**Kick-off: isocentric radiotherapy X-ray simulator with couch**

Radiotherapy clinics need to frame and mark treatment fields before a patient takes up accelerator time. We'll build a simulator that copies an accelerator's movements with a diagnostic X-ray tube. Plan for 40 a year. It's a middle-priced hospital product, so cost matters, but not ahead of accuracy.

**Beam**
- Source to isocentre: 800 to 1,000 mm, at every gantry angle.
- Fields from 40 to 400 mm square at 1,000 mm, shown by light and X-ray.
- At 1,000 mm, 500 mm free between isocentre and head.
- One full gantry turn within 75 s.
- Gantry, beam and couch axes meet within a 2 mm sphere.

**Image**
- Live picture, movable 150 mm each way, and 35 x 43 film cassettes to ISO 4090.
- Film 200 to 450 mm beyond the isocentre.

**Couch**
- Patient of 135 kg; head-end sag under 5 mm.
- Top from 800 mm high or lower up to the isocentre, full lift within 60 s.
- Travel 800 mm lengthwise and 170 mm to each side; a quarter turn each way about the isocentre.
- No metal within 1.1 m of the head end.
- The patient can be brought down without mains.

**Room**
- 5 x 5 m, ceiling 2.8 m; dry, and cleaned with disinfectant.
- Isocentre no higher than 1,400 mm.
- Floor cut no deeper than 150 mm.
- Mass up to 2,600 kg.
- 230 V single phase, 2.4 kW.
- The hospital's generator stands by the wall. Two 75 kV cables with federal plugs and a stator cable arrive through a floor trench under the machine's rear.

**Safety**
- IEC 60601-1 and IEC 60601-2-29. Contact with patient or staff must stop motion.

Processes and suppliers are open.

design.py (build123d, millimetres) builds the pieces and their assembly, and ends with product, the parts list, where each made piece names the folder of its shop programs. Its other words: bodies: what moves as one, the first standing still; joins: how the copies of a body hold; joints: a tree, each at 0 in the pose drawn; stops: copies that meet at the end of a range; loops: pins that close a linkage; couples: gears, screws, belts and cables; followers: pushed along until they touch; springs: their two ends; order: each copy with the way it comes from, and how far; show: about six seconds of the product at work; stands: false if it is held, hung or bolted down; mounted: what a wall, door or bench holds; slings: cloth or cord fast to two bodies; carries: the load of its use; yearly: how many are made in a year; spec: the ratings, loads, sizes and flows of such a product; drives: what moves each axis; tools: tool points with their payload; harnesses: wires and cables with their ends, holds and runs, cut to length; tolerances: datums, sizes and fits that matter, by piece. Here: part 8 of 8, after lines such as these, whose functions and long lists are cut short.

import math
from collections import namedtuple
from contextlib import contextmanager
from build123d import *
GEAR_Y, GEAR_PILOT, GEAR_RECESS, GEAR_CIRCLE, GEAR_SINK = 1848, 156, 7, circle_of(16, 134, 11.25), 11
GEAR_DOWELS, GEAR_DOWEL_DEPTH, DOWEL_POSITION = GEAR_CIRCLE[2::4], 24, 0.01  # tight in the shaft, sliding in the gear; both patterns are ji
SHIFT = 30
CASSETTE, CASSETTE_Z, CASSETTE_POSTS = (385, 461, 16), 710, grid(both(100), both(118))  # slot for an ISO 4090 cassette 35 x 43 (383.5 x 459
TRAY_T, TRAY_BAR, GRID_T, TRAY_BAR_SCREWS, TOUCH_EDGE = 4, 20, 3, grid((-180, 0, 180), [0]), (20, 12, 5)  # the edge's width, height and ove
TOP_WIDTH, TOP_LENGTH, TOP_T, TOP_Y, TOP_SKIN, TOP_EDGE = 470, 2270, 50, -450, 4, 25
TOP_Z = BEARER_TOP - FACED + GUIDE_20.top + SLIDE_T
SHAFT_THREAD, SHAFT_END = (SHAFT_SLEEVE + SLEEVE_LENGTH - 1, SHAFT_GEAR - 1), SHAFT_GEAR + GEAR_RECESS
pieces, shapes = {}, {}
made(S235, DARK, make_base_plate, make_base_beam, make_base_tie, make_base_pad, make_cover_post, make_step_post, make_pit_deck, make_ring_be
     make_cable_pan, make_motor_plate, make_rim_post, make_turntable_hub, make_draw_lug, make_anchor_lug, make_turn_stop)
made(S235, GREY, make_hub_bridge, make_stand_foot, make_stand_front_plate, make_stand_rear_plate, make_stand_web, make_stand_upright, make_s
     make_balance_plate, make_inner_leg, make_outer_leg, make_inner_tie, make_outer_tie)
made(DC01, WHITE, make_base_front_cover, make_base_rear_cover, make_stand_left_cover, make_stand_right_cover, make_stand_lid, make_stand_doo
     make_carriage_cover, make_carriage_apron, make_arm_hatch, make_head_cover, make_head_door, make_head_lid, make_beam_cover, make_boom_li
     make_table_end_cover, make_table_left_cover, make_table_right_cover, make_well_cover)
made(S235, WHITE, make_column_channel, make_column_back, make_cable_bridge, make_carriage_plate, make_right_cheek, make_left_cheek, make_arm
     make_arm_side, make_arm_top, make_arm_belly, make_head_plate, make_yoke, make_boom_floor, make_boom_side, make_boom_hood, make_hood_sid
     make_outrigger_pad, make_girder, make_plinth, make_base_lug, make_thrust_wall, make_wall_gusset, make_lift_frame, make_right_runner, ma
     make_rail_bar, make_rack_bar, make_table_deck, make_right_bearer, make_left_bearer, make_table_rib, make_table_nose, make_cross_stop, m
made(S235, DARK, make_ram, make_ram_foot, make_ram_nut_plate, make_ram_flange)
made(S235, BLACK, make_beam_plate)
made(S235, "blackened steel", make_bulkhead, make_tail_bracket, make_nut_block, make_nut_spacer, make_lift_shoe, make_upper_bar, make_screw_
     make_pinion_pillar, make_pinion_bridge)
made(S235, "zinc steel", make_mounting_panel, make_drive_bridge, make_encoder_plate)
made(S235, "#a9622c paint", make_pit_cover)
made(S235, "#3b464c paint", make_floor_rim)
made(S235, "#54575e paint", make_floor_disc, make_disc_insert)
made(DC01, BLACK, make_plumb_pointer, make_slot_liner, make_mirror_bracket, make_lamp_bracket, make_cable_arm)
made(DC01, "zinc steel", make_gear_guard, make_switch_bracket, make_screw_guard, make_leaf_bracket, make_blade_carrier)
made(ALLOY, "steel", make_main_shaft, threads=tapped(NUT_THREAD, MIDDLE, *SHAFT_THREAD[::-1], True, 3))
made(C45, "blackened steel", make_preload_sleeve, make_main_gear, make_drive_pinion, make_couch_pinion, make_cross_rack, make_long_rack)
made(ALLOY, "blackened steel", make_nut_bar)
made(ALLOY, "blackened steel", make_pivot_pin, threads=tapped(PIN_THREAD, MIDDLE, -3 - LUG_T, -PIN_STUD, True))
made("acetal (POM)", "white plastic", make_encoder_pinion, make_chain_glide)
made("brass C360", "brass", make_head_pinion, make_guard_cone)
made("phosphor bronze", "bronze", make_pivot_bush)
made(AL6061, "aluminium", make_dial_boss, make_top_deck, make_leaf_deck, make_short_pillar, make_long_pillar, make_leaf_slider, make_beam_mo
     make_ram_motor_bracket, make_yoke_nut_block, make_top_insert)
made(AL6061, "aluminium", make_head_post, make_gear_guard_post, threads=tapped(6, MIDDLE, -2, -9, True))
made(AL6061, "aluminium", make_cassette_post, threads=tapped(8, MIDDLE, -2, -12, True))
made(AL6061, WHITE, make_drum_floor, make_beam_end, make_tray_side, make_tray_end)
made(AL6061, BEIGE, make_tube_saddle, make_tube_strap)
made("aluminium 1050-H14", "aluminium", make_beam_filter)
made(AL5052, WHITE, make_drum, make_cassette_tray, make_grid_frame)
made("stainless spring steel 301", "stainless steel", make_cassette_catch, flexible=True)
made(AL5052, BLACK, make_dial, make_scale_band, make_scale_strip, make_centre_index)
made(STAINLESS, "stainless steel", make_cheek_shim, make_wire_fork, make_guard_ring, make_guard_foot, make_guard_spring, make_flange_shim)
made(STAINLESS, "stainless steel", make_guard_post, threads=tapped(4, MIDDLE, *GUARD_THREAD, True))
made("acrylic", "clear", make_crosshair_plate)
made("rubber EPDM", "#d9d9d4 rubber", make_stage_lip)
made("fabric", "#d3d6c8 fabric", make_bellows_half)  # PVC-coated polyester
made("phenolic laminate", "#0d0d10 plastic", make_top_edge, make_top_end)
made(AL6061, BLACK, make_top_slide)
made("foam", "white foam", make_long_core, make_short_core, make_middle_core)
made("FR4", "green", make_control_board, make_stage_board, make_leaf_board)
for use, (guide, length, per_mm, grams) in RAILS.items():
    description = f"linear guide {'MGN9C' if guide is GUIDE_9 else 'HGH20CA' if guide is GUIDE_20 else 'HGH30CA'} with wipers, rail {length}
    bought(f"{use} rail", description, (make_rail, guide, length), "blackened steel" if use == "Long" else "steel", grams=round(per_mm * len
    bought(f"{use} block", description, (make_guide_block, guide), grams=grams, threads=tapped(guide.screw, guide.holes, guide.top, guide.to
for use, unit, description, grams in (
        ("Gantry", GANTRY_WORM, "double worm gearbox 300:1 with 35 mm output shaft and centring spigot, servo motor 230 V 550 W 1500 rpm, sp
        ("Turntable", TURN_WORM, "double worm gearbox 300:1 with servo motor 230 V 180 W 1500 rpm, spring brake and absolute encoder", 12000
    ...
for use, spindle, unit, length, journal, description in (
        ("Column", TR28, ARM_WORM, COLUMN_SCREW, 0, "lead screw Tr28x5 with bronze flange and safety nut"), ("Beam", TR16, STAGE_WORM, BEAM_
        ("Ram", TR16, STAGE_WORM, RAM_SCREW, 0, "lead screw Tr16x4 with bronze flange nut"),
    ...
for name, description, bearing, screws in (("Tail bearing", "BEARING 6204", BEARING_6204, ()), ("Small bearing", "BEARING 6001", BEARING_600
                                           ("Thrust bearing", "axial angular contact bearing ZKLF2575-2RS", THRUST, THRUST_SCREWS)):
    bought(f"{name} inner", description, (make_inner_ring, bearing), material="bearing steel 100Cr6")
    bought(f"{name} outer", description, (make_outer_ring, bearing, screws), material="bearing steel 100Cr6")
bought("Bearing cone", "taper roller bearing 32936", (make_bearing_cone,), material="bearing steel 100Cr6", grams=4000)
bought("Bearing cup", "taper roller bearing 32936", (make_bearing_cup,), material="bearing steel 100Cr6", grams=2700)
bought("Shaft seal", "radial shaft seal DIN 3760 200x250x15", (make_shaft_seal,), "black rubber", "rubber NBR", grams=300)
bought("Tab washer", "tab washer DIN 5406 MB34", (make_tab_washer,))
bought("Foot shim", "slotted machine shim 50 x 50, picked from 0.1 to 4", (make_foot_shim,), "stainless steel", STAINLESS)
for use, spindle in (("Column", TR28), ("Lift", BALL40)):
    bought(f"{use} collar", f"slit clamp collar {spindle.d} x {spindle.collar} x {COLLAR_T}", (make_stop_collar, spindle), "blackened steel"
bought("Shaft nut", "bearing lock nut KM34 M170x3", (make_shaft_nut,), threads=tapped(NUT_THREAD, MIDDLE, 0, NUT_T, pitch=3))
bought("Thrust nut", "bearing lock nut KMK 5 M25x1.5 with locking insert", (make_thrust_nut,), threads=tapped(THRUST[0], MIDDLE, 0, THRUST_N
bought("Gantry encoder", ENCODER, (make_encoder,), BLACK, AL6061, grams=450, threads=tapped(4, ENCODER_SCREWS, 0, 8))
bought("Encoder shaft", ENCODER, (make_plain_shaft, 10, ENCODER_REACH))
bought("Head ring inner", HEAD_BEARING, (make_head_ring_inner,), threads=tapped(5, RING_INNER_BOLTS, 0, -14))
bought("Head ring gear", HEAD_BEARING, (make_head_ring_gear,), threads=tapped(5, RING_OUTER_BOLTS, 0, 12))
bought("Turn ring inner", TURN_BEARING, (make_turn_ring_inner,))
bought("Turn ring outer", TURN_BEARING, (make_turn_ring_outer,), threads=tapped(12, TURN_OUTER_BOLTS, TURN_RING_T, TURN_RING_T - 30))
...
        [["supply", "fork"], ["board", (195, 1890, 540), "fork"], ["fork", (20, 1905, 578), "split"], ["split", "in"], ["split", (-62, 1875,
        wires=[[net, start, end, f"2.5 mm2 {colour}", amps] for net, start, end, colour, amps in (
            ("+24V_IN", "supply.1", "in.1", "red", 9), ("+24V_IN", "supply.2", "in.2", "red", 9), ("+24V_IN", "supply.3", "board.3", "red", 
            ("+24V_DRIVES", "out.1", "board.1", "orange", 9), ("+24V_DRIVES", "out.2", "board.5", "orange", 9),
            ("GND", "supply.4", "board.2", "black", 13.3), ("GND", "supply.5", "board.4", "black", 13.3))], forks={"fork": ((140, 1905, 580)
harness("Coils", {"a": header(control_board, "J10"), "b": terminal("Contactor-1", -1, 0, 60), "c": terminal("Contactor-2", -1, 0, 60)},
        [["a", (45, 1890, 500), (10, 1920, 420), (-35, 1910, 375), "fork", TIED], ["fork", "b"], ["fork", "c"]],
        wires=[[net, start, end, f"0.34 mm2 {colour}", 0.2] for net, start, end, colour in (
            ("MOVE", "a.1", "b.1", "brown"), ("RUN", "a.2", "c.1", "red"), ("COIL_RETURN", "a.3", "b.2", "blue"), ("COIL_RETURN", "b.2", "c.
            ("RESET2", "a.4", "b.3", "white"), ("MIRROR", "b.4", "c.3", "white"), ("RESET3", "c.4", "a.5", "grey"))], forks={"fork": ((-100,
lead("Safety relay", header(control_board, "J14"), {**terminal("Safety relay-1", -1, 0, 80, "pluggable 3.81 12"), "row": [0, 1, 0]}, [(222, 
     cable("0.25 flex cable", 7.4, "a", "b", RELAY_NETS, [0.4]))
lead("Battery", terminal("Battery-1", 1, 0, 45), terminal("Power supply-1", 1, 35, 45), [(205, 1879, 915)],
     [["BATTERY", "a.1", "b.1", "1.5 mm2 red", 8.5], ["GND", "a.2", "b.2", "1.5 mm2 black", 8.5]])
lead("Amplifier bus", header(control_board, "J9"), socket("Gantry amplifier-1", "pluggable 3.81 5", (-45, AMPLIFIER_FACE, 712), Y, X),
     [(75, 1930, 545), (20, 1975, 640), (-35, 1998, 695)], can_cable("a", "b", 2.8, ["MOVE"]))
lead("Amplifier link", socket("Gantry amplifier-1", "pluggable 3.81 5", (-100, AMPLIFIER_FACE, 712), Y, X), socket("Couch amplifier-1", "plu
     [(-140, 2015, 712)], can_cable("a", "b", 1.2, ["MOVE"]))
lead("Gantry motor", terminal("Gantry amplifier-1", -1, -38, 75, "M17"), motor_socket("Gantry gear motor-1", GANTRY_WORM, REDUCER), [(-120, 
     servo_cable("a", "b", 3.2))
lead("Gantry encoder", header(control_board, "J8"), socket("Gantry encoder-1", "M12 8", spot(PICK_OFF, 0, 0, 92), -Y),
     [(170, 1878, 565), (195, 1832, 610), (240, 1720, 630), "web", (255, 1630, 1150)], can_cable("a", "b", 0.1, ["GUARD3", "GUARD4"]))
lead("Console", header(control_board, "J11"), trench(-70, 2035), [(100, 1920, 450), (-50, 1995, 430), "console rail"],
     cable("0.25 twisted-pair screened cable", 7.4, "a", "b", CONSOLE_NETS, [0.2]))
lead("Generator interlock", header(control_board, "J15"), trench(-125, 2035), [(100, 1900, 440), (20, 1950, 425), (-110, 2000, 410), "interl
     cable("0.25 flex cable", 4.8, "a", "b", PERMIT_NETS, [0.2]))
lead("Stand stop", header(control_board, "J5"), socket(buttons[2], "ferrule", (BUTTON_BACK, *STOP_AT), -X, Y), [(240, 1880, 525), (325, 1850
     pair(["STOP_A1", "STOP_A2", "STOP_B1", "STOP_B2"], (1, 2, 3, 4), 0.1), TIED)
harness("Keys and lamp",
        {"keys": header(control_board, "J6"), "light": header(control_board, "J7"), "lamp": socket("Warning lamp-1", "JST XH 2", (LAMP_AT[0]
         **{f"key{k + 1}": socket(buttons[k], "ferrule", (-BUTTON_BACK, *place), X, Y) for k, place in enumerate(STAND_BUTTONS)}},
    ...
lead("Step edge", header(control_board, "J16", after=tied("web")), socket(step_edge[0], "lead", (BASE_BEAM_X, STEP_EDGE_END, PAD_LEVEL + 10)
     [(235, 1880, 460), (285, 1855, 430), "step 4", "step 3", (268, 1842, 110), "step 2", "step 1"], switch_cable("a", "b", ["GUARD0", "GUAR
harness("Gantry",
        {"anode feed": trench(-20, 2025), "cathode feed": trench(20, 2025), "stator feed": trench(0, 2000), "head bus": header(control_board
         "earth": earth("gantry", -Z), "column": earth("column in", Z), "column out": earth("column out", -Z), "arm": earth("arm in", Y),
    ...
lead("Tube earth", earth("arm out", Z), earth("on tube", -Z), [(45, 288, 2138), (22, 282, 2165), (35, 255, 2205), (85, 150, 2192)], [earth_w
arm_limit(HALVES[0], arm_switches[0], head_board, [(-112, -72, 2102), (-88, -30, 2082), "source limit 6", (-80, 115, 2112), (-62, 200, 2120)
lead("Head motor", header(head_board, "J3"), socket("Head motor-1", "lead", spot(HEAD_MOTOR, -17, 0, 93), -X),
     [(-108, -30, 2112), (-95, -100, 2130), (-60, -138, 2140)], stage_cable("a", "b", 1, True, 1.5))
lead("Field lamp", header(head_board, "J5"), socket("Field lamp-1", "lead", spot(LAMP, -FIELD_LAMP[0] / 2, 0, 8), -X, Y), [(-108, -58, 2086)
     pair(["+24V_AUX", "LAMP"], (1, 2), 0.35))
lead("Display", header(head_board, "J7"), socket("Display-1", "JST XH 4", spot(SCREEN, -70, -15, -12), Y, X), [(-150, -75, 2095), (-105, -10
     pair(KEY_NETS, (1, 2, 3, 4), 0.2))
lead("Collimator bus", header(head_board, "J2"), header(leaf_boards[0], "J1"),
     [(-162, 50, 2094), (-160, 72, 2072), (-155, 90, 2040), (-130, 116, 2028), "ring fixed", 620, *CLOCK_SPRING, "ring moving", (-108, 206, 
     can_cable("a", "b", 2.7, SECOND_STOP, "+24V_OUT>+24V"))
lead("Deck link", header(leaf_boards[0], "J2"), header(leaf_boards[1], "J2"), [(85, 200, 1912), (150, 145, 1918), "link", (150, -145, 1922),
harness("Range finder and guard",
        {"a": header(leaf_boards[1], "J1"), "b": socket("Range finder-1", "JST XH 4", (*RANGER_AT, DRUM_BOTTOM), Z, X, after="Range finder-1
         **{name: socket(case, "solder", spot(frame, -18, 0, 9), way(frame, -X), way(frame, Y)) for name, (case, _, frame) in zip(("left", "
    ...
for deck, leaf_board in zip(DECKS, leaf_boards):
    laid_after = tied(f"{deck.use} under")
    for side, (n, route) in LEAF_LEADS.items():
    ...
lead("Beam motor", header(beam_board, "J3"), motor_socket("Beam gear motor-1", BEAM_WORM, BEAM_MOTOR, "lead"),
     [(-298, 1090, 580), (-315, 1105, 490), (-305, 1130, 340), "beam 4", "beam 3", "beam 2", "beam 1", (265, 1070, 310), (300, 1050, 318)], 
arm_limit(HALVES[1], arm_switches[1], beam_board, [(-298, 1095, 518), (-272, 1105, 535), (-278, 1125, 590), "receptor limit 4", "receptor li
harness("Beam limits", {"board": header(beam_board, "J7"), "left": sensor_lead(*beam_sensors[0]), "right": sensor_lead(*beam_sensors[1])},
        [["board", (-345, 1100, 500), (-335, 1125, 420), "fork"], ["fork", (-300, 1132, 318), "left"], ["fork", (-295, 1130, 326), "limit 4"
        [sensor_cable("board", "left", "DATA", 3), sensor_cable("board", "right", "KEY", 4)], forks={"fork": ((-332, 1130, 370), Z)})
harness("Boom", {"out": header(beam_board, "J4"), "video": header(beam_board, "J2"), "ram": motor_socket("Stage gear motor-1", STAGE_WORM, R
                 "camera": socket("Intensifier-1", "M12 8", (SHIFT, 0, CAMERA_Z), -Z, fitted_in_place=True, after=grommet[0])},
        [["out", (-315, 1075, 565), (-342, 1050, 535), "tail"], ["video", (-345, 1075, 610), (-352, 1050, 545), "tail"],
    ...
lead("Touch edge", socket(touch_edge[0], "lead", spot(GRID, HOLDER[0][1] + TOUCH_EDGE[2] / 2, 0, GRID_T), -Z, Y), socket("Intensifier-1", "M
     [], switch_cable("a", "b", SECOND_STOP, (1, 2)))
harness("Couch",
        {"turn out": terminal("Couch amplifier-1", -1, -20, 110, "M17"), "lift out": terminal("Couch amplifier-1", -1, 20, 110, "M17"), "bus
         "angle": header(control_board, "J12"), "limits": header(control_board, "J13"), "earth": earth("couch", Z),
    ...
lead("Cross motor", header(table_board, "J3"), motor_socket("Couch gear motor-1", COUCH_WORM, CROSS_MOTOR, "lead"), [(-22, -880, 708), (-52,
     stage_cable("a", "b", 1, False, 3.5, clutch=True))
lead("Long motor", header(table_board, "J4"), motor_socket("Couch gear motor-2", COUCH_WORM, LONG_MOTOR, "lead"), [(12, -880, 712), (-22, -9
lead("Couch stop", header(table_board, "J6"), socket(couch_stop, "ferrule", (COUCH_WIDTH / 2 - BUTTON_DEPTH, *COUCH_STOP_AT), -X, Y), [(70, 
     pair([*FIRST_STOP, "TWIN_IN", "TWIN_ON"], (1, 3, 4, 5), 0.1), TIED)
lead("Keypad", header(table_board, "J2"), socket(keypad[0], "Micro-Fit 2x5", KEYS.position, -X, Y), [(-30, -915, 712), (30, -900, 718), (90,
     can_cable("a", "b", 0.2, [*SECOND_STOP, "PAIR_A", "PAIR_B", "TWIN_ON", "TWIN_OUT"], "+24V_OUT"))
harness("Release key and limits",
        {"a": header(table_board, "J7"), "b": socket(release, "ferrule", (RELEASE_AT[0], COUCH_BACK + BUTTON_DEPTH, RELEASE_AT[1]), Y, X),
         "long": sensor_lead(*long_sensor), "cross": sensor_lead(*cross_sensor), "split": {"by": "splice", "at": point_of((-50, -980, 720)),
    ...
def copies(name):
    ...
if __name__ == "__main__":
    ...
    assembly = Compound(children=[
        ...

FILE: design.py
        *copies("Cap screw M10x80"),  # Cap screw M10x80
        *copies("Column hatch"),  # Column hatch
        *copies("Cap screw M16x45"),  # Cap screw M16x45
        *copies("Carriage plate"),  # Carriage plate
        *copies("Cheek shim"),  # Cheek shim
        *copies("Right cheek"),  # Right cheek
        *copies("Cap screw M8x20"),  # Cap screw M8x20
        *copies("Left cheek"),  # Left cheek
        *copies("Nut spacer"),  # Nut spacer

        *copies("Cap screw M8x16"),  # Cap screw M8x16
        *copies("Cap screw M8x85"),  # Cap screw M8x85
        *copies("Carriage cover"),  # Carriage cover
        *copies("Carriage apron"),  # Carriage apron
        *copies("Flange shim"),  # Flange shim
        *copies("Arm flange"),  # Arm flange
        *copies("Arm belly"),  # Arm belly
        *copies("Arm top"),  # Arm top
        *copies("Arm side"),  # Arm side
        *copies("Head plate"),  # Head plate
        *copies("Cap screw M12x45"),  # Cap screw M12x45
        *copies("Arm grommet"),  # Arm grommet
        *copies("Dowel 6x24"),  # Dowel 6x24
        *copies("Leaf deck"),  # Leaf deck
        *copies("Leaf rail"),  # Leaf rail
        *copies("Leaf block"),  # Leaf block
        *copies("Leaf bracket"),  # Leaf bracket
        *copies("Button screw M3x6"),  # Button screw M3x6
        *copies("Leaf motor"),  # Leaf motor
        *copies("Leaf spindle"),  # Leaf spindle
        *copies("Leaf slider"),  # Leaf slider
        *copies("Leaf nut"),  # Leaf nut
        *copies("Blade carrier"),  # Blade carrier
        *copies("Cap screw M3x16"),  # Cap screw M3x16
        *copies("Lead blade"),  # Lead blade
        *copies("Leaf board"),  # Leaf board
        *copies("Long pillar"),  # Long pillar
        *copies("Short pillar"),  # Short pillar
        *copies("Top deck"),  # Top deck
        *copies("Head ring gear"),  # Head ring gear
        *copies("Head ring inner"),  # Head ring inner
        *copies("Cap screw M5x16"),  # Cap screw M5x16
        *copies("Lead diaphragm"),  # Lead diaphragm
        *copies("Sunk screw M6x60"),  # Sunk screw M6x60
        *copies("Wire fork"),  # Wire fork
        *copies("Field wire"),  # Field wire
        *copies("Guard switch"),  # Guard switch
        *copies("Guard plunger"),  # Guard plunger
        *copies("Guard ring"),  # Guard ring
        *copies("Guard foot"),  # Guard foot
        *copies("Guard buffer"),  # Guard buffer
        *copies("Guard post"),  # Guard post
        *copies("Guard spring"),  # Guard spring
        *copies("Drum floor"),  # Drum floor
        *copies("Guard cone"),  # Guard cone
        *copies("Crosshair plate"),  # Crosshair plate
        *copies("Cross wire"),  # Cross wire
        *copies("Scale wire"),  # Scale wire
        *copies("Range finder"),  # Range finder
        *copies("Cap screw M4x16"),  # Cap screw M4x16
        *copies("Dowel 6x16"),  # Dowel 6x16
        *copies("Cap screw M5x20"),  # Cap screw M5x20
        *copies("Head motor"),  # Head motor
        *copies("Head motor shaft"),  # Head motor shaft
        *copies("Head pinion"),  # Head pinion
        *copies("Set screw M4x6"),  # Set screw M4x6
        *copies("Button screw M4x12"),  # Button screw M4x12
        *copies("Mirror bracket"),  # Mirror bracket
        *copies("Mirror"),  # Mirror
        *copies("Lamp bracket"),  # Lamp bracket
        *copies("Field lamp"),  # Field lamp
        *copies("Washer screw M4x10"),  # Washer screw M4x10
        *copies("Stage board"),  # Stage board
        *copies("Head post"),  # Head post
        *copies("Tube saddle"),  # Tube saddle
        *copies("Washer M8"),  # Washer M8
        *copies("Beam plate"),  # Beam plate
        *copies("Beam rail"),  # Beam rail
        *copies("Beam block"),  # Beam block
        *copies("Limit sensor"),  # Limit sensor
        *copies("Cap screw M12x60"),  # Cap screw M12x60
        *copies("Yoke"),  # Yoke
        *copies("Washer screw M5x14"),  # Washer screw M5x14
        *copies("Beam motor bracket"),  # Beam motor bracket
        *copies("Beam gear motor"),  # Beam gear motor
        *copies("Beam gear output"),  # Beam gear output
        *copies("Cap screw M5x25"),  # Cap screw M5x25
        *copies("Beam screw"),  # Beam screw
        *copies("Lock nut M8"),  # Lock nut M8
        *copies("Yoke nut block"),  # Yoke nut block
        *copies("Beam nut"),  # Beam nut
        *copies("Beam tail bracket"),  # Beam tail bracket
        *copies("Small bearing outer"),  # Small bearing outer
        *copies("Small bearing inner"),  # Small bearing inner
        *copies("Cap screw M6x50"),  # Cap screw M6x50
        *copies("Screw guard"),  # Screw guard
        *copies("Button screw M3x8"),  # Button screw M3x8
        *copies("Clamp spacer"),  # Clamp spacer
        *copies("Cable clamp 28"),  # Cable clamp 28
        *copies("Cap screw M6x55"),  # Cap screw M6x55
        *copies("Beam end"),  # Beam end
        *copies("Button screw M5x20"),  # Button screw M5x20
        *copies("Beam cover"),  # Beam cover
        *copies("Scale strip"),  # Scale strip
        *copies("Boom floor"),  # Boom floor
        *copies("Boom side"),  # Boom side
        *copies("Ram stop"),  # Ram stop
        *copies("Ram rail"),  # Ram rail
        *copies("Cap screw M5x14"),  # Cap screw M5x14
        *copies("Ram block"),  # Ram block
        *copies("Ram"),  # Ram
        *copies("Ram foot"),  # Ram foot
        *copies("Ram flange"),  # Ram flange
        *copies("Ram nut plate"),  # Ram nut plate
        *copies("Ram nut"),  # Ram nut
        *copies("Washer screw M5x16"),  # Washer screw M5x16
        *copies("Ram motor bracket"),  # Ram motor bracket
        *copies("Stage gear motor"),  # Stage gear motor
        *copies("Stage gear output"),  # Stage gear output
        *copies("Ram screw"),  # Ram screw
        *copies("Boom hood"),  # Boom hood
        *copies("Hood side"),  # Hood side
        *copies("Button screw M6x12"),  # Button screw M6x12
        *copies("Sunk screw M6x14"),  # Sunk screw M6x14
        *copies("Intensifier"),  # Intensifier
        *copies("Cassette post"),  # Cassette post
        *copies("Cassette tray"),  # Cassette tray
        *copies("Tray side"),  # Tray side
        *copies("Tray end"),  # Tray end
        *copies("Cassette catch"),  # Cassette catch
        *copies("Washer screw M4x5"),  # Washer screw M4x5
        *copies("Sunk screw M5x16"),  # Sunk screw M5x16
        *copies("Grid frame"),  # Grid frame
        *copies("Sunk screw M4x10"),  # Sunk screw M4x10
        *copies("Touch edge"),  # Touch edge
        *copies("Scatter grid"),  # Scatter grid
        *copies("Thumb screw"),  # Thumb screw
        *copies("Tape reader"),  # Tape reader
        *copies("Turn ring outer"),  # Turn ring outer
        *copies("Turn ring inner"),  # Turn ring inner
        *copies("Angle tape"),  # Angle tape
        *copies("Switch bracket"),  # Switch bracket
        *copies("Chain"),  # Chain
        *copies("Duct lid"),  # Duct lid
        *copies("Turntable hub"),  # Turntable hub
        *copies("Hub bridge"),  # Hub bridge
        *copies("Sunk screw M12x65"),  # Sunk screw M12x65
        *copies("Pit cover"),  # Pit cover
        *copies("Floor rim"),  # Floor rim
        *copies("Sunk screw M6x20"),  # Sunk screw M6x20
        *copies("Disc seal"),  # Disc seal
        *copies("Disc insert"),  # Disc insert
        *copies("Outrigger pad"),  # Outrigger pad
        *copies("Girder"),  # Girder
        *copies("Base lug"),  # Base lug
        *copies("Thrust wall"),  # Thrust wall
        *copies("Wall gusset"),  # Wall gusset
        *copies("Plinth"),  # Plinth
        *copies("Crank clip"),  # Crank clip
        *copies("Hand crank"),  # Hand crank
        *copies("Cap screw M16x65"),  # Cap screw M16x65
        *copies("Dowel 12x60"),  # Dowel 12x60
        *copies("Lift gear motor"),  # Lift gear motor
        *copies("Lift gear output"),  # Lift gear output
        *copies("Cap screw M12x16"),  # Cap screw M12x16
        *copies("Lift rail"),  # Lift rail
        *copies("Lift block"),  # Lift block
        *copies("Lift shoe"),  # Lift shoe
        *copies("Nut bar"),  # Nut bar
        *copies("Lift nut"),  # Lift nut
        *copies("Lift screw"),  # Lift screw
        *copies("Lift collar"),  # Lift collar
        *copies("Thrust bearing outer"),  # Thrust bearing outer
        *copies("Thrust bearing inner"),  # Thrust bearing inner
        *copies("Thrust nut"),  # Thrust nut
        *copies("Washer screw M5x18"),  # Washer screw M5x18
        *copies("Screw steady"),  # Screw steady
        *copies("Inner tie"),  # Inner tie
        *copies("Inner leg"),  # Inner leg
        *copies("Pivot bush"),  # Pivot bush
        *copies("Shim ring"),  # Shim ring
        *copies("Pivot pin"),  # Pivot pin
        *copies("Grease nipple"),  # Grease nipple
        *copies("Washer M20"),  # Washer M20
        *copies("Lock nut M20"),  # Lock nut M20
        *copies("Outer tie"),  # Outer tie
        *copies("Outer leg"),  # Outer leg
        *copies("Lift frame"),  # Lift frame
        *copies("Right runner"),  # Right runner
        *copies("Frame lug"),  # Frame lug
        *copies("Left runner"),  # Left runner
        *copies("Rail bar"),  # Rail bar
        *copies("Rack bar"),  # Rack bar
        *copies("Cross stop"),  # Cross stop
        *copies("Upper bar"),  # Upper bar
        *copies("Cross rail"),  # Cross rail
        *copies("Cross block"),  # Cross block
        *copies("Cross rack"),  # Cross rack
        *copies("Button screw M5x30"),  # Button screw M5x30
        *copies("Stage side"),  # Stage side
        *copies("Stage lip"),  # Stage lip
        *copies("Centre index"),  # Centre index
        *copies("Table deck"),  # Table deck
        *copies("Right bearer"),  # Right bearer
        *copies("Table rib"),  # Table rib
        *copies("Long stop"),  # Long stop
        *copies("Left bearer"),  # Left bearer
        *copies("Table nose"),  # Table nose
        *copies("Couch gear motor"),  # Couch gear motor
        *copies("Couch gear output"),  # Couch gear output
        *copies("Couch pinion"),  # Couch pinion
        *copies("Drive bridge"),  # Drive bridge
        *copies("Long rail"),  # Long rail
        *copies("Long block"),  # Long block
        *copies("Bearer grommet"),  # Bearer grommet
        *copies("Stand left cover"),  # Stand left cover
        *copies("Push button"),  # Push button
        *copies("Button nut"),  # Button nut
        *copies("Stand right cover"),  # Stand right cover
        *copies("Stop button"),  # Stop button
        *copies("Stand lid"),  # Stand lid
        *copies("Warning lamp"),  # Warning lamp
        *copies("Stand door"),  # Stand door
        *copies("Column cap"),  # Column cap
        *copies("Dial"),  # Dial
        *copies("Plumb pointer"),  # Plumb pointer
        *copies("Dial boss"),  # Dial boss
        *copies("Arm hatch"),  # Arm hatch
        *copies("Button screw M4x6"),  # Button screw M4x6
        *copies("Scale band"),  # Scale band
        *copies("Drum"),  # Drum
        *copies("Tube housing"),  # Tube housing
        *copies("Anode stator"),  # Anode stator
        *copies("Tube envelope"),  # Tube envelope
        *copies("Cathode"),  # Cathode
        *copies("Anode"),  # Anode
        *copies("Lead mask"),  # Lead mask
        *copies("Beam filter"),  # Beam filter
        *copies("Tube strap"),  # Tube strap
        *copies("Cap screw M6x20"),  # Cap screw M6x20
        *copies("HV plug"),  # HV plug
        *copies("Head cover"),  # Head cover
        *copies("Head lid"),  # Head lid
        *copies("Display"),  # Display
        *copies("Head door"),  # Head door
        *copies("Boom lid"),  # Boom lid
        *copies("Grommet"),  # Grommet
        *copies("Outrigger cover"),  # Outrigger cover
        *copies("Floor disc"),  # Floor disc
        *copies("Bellows half"),  # Bellows half
        *copies("Well cover"),  # Well cover
        *copies("Table left cover"),  # Table left cover
        *copies("Table right cover"),  # Table right cover
        *copies("Keypad"),  # Keypad
        *copies("Table end cover"),  # Table end cover
        *copies("Top slide"),  # Top slide
        *copies("Long rack"),  # Long rack
        *copies("Button screw M5x35"),  # Button screw M5x35
        *copies("Slide dog"),  # Slide dog
        *copies("Sunk screw M8x35"),  # Sunk screw M8x35
        *copies("Cap screw M10x16"),  # Cap screw M10x16
        *copies("Lower skin"),  # Lower skin
        *copies("Top edge"),  # Top edge
        *copies("Top end"),  # Top end
        *copies("Top insert"),  # Top insert
        *copies("Short core"),  # Short core
        *copies("Middle core"),  # Middle core
        *copies("Long core"),  # Long core
        *copies("Upper skin"),  # Upper skin
        *copies("Top screw M8x65"),  # Top screw M8x65
        *copies("Head rest"),  # Head rest
    ])


def dowel_pattern(face, depth):
    """The main gear's dowel holes, so far from the face where gear and shaft meet; that face and the pilot are their datums."""
    return {"datums": [[math.hypot(*GEAR_DOWELS[0]), 0, face], [0, GEAR_PILOT / 2, face - GEAR_RECESS / 2]],
            "features": [{"at": numbers((*place, face + depth)), "position": DOWEL_POSITION} for place in GEAR_DOWELS]}


PATIENT_KG = 135

# The controller frees the whole ranges of gantry and receptor lift once the couch is AT_WORK, and the couch's lowest height once the receptor is at LOADING.
# It turns the gantry only with the receptor no further out than drawn, where the cross beam clears the base by 100; the step's safety edge backs that up.
# With the head near the floor it keeps the source arm under +140

product = {
    "name": "Isocentric radiotherapy X-ray simulator",
    "yearly": 40,
    "pieces": pieces,
    "bodies": bodies,
    "joins": joins,
    "joints": sorted(joints, key=lambda j: depth(j["moves"])),
    "loops": loops,
    "couples": couples,
    "drives": drives,
    "stops": stops,
    "springs": springs,
    "followers": followers,
    "slings": [[panel, "turntable", "lift frame"] for panel in bellows],  # the bellows unfolds and never comes taut
    "harnesses": harnesses,
    "order": order,
    "tolerances": {"Main shaft": dowel_pattern(SHAFT_END, -10), "Main gear": dowel_pattern(GEAR_RECESS, 10)},
    "tools": [{"on": upper_skin[0], "at": point_of((0, -300, TOP_Z + TOP_T)), "payload_kg": PATIENT_KG}, {"on": "Cassette tray-1", "at": point_of((SHIFT, 0, CASSETTE_Z + TRAY_T)), "payload_kg": 2}],
    "carries": [{"on": upper_skin, "newtons": round(9.81 * PATIENT_KG)}],
    "show": [
        {"move": {"couch lift": 230, "couch along": -120}, "seconds": 1.5},
        {"move": {"receptor lift": -120, "receptor across": -SHIFT, "couch across": 40, "source arm": -60, "collimator": 45, **{body: 20 for body in leaf_motors}}, "seconds": 1},
        {"move": {"gantry": 100, "pointer": -100, "receptor along": 60}, "seconds": 1.5},
        {"move": {"gantry": -100, "pointer": 100, "collimator": -60, "anode": 1440}, "seconds": 2.5},
        {"move": {"gantry": 0, "pointer": 0, "receptor along": 0}, "seconds": 1.5},
        {"move": {"turntable": 45, "source arm": 100}, "seconds": 1.5},
    ],
    "stands": False,
    "mounted": sills + pit_deck,
    "spec": {"grams": 2100000, "volts": 230, "watts": 2400},
}
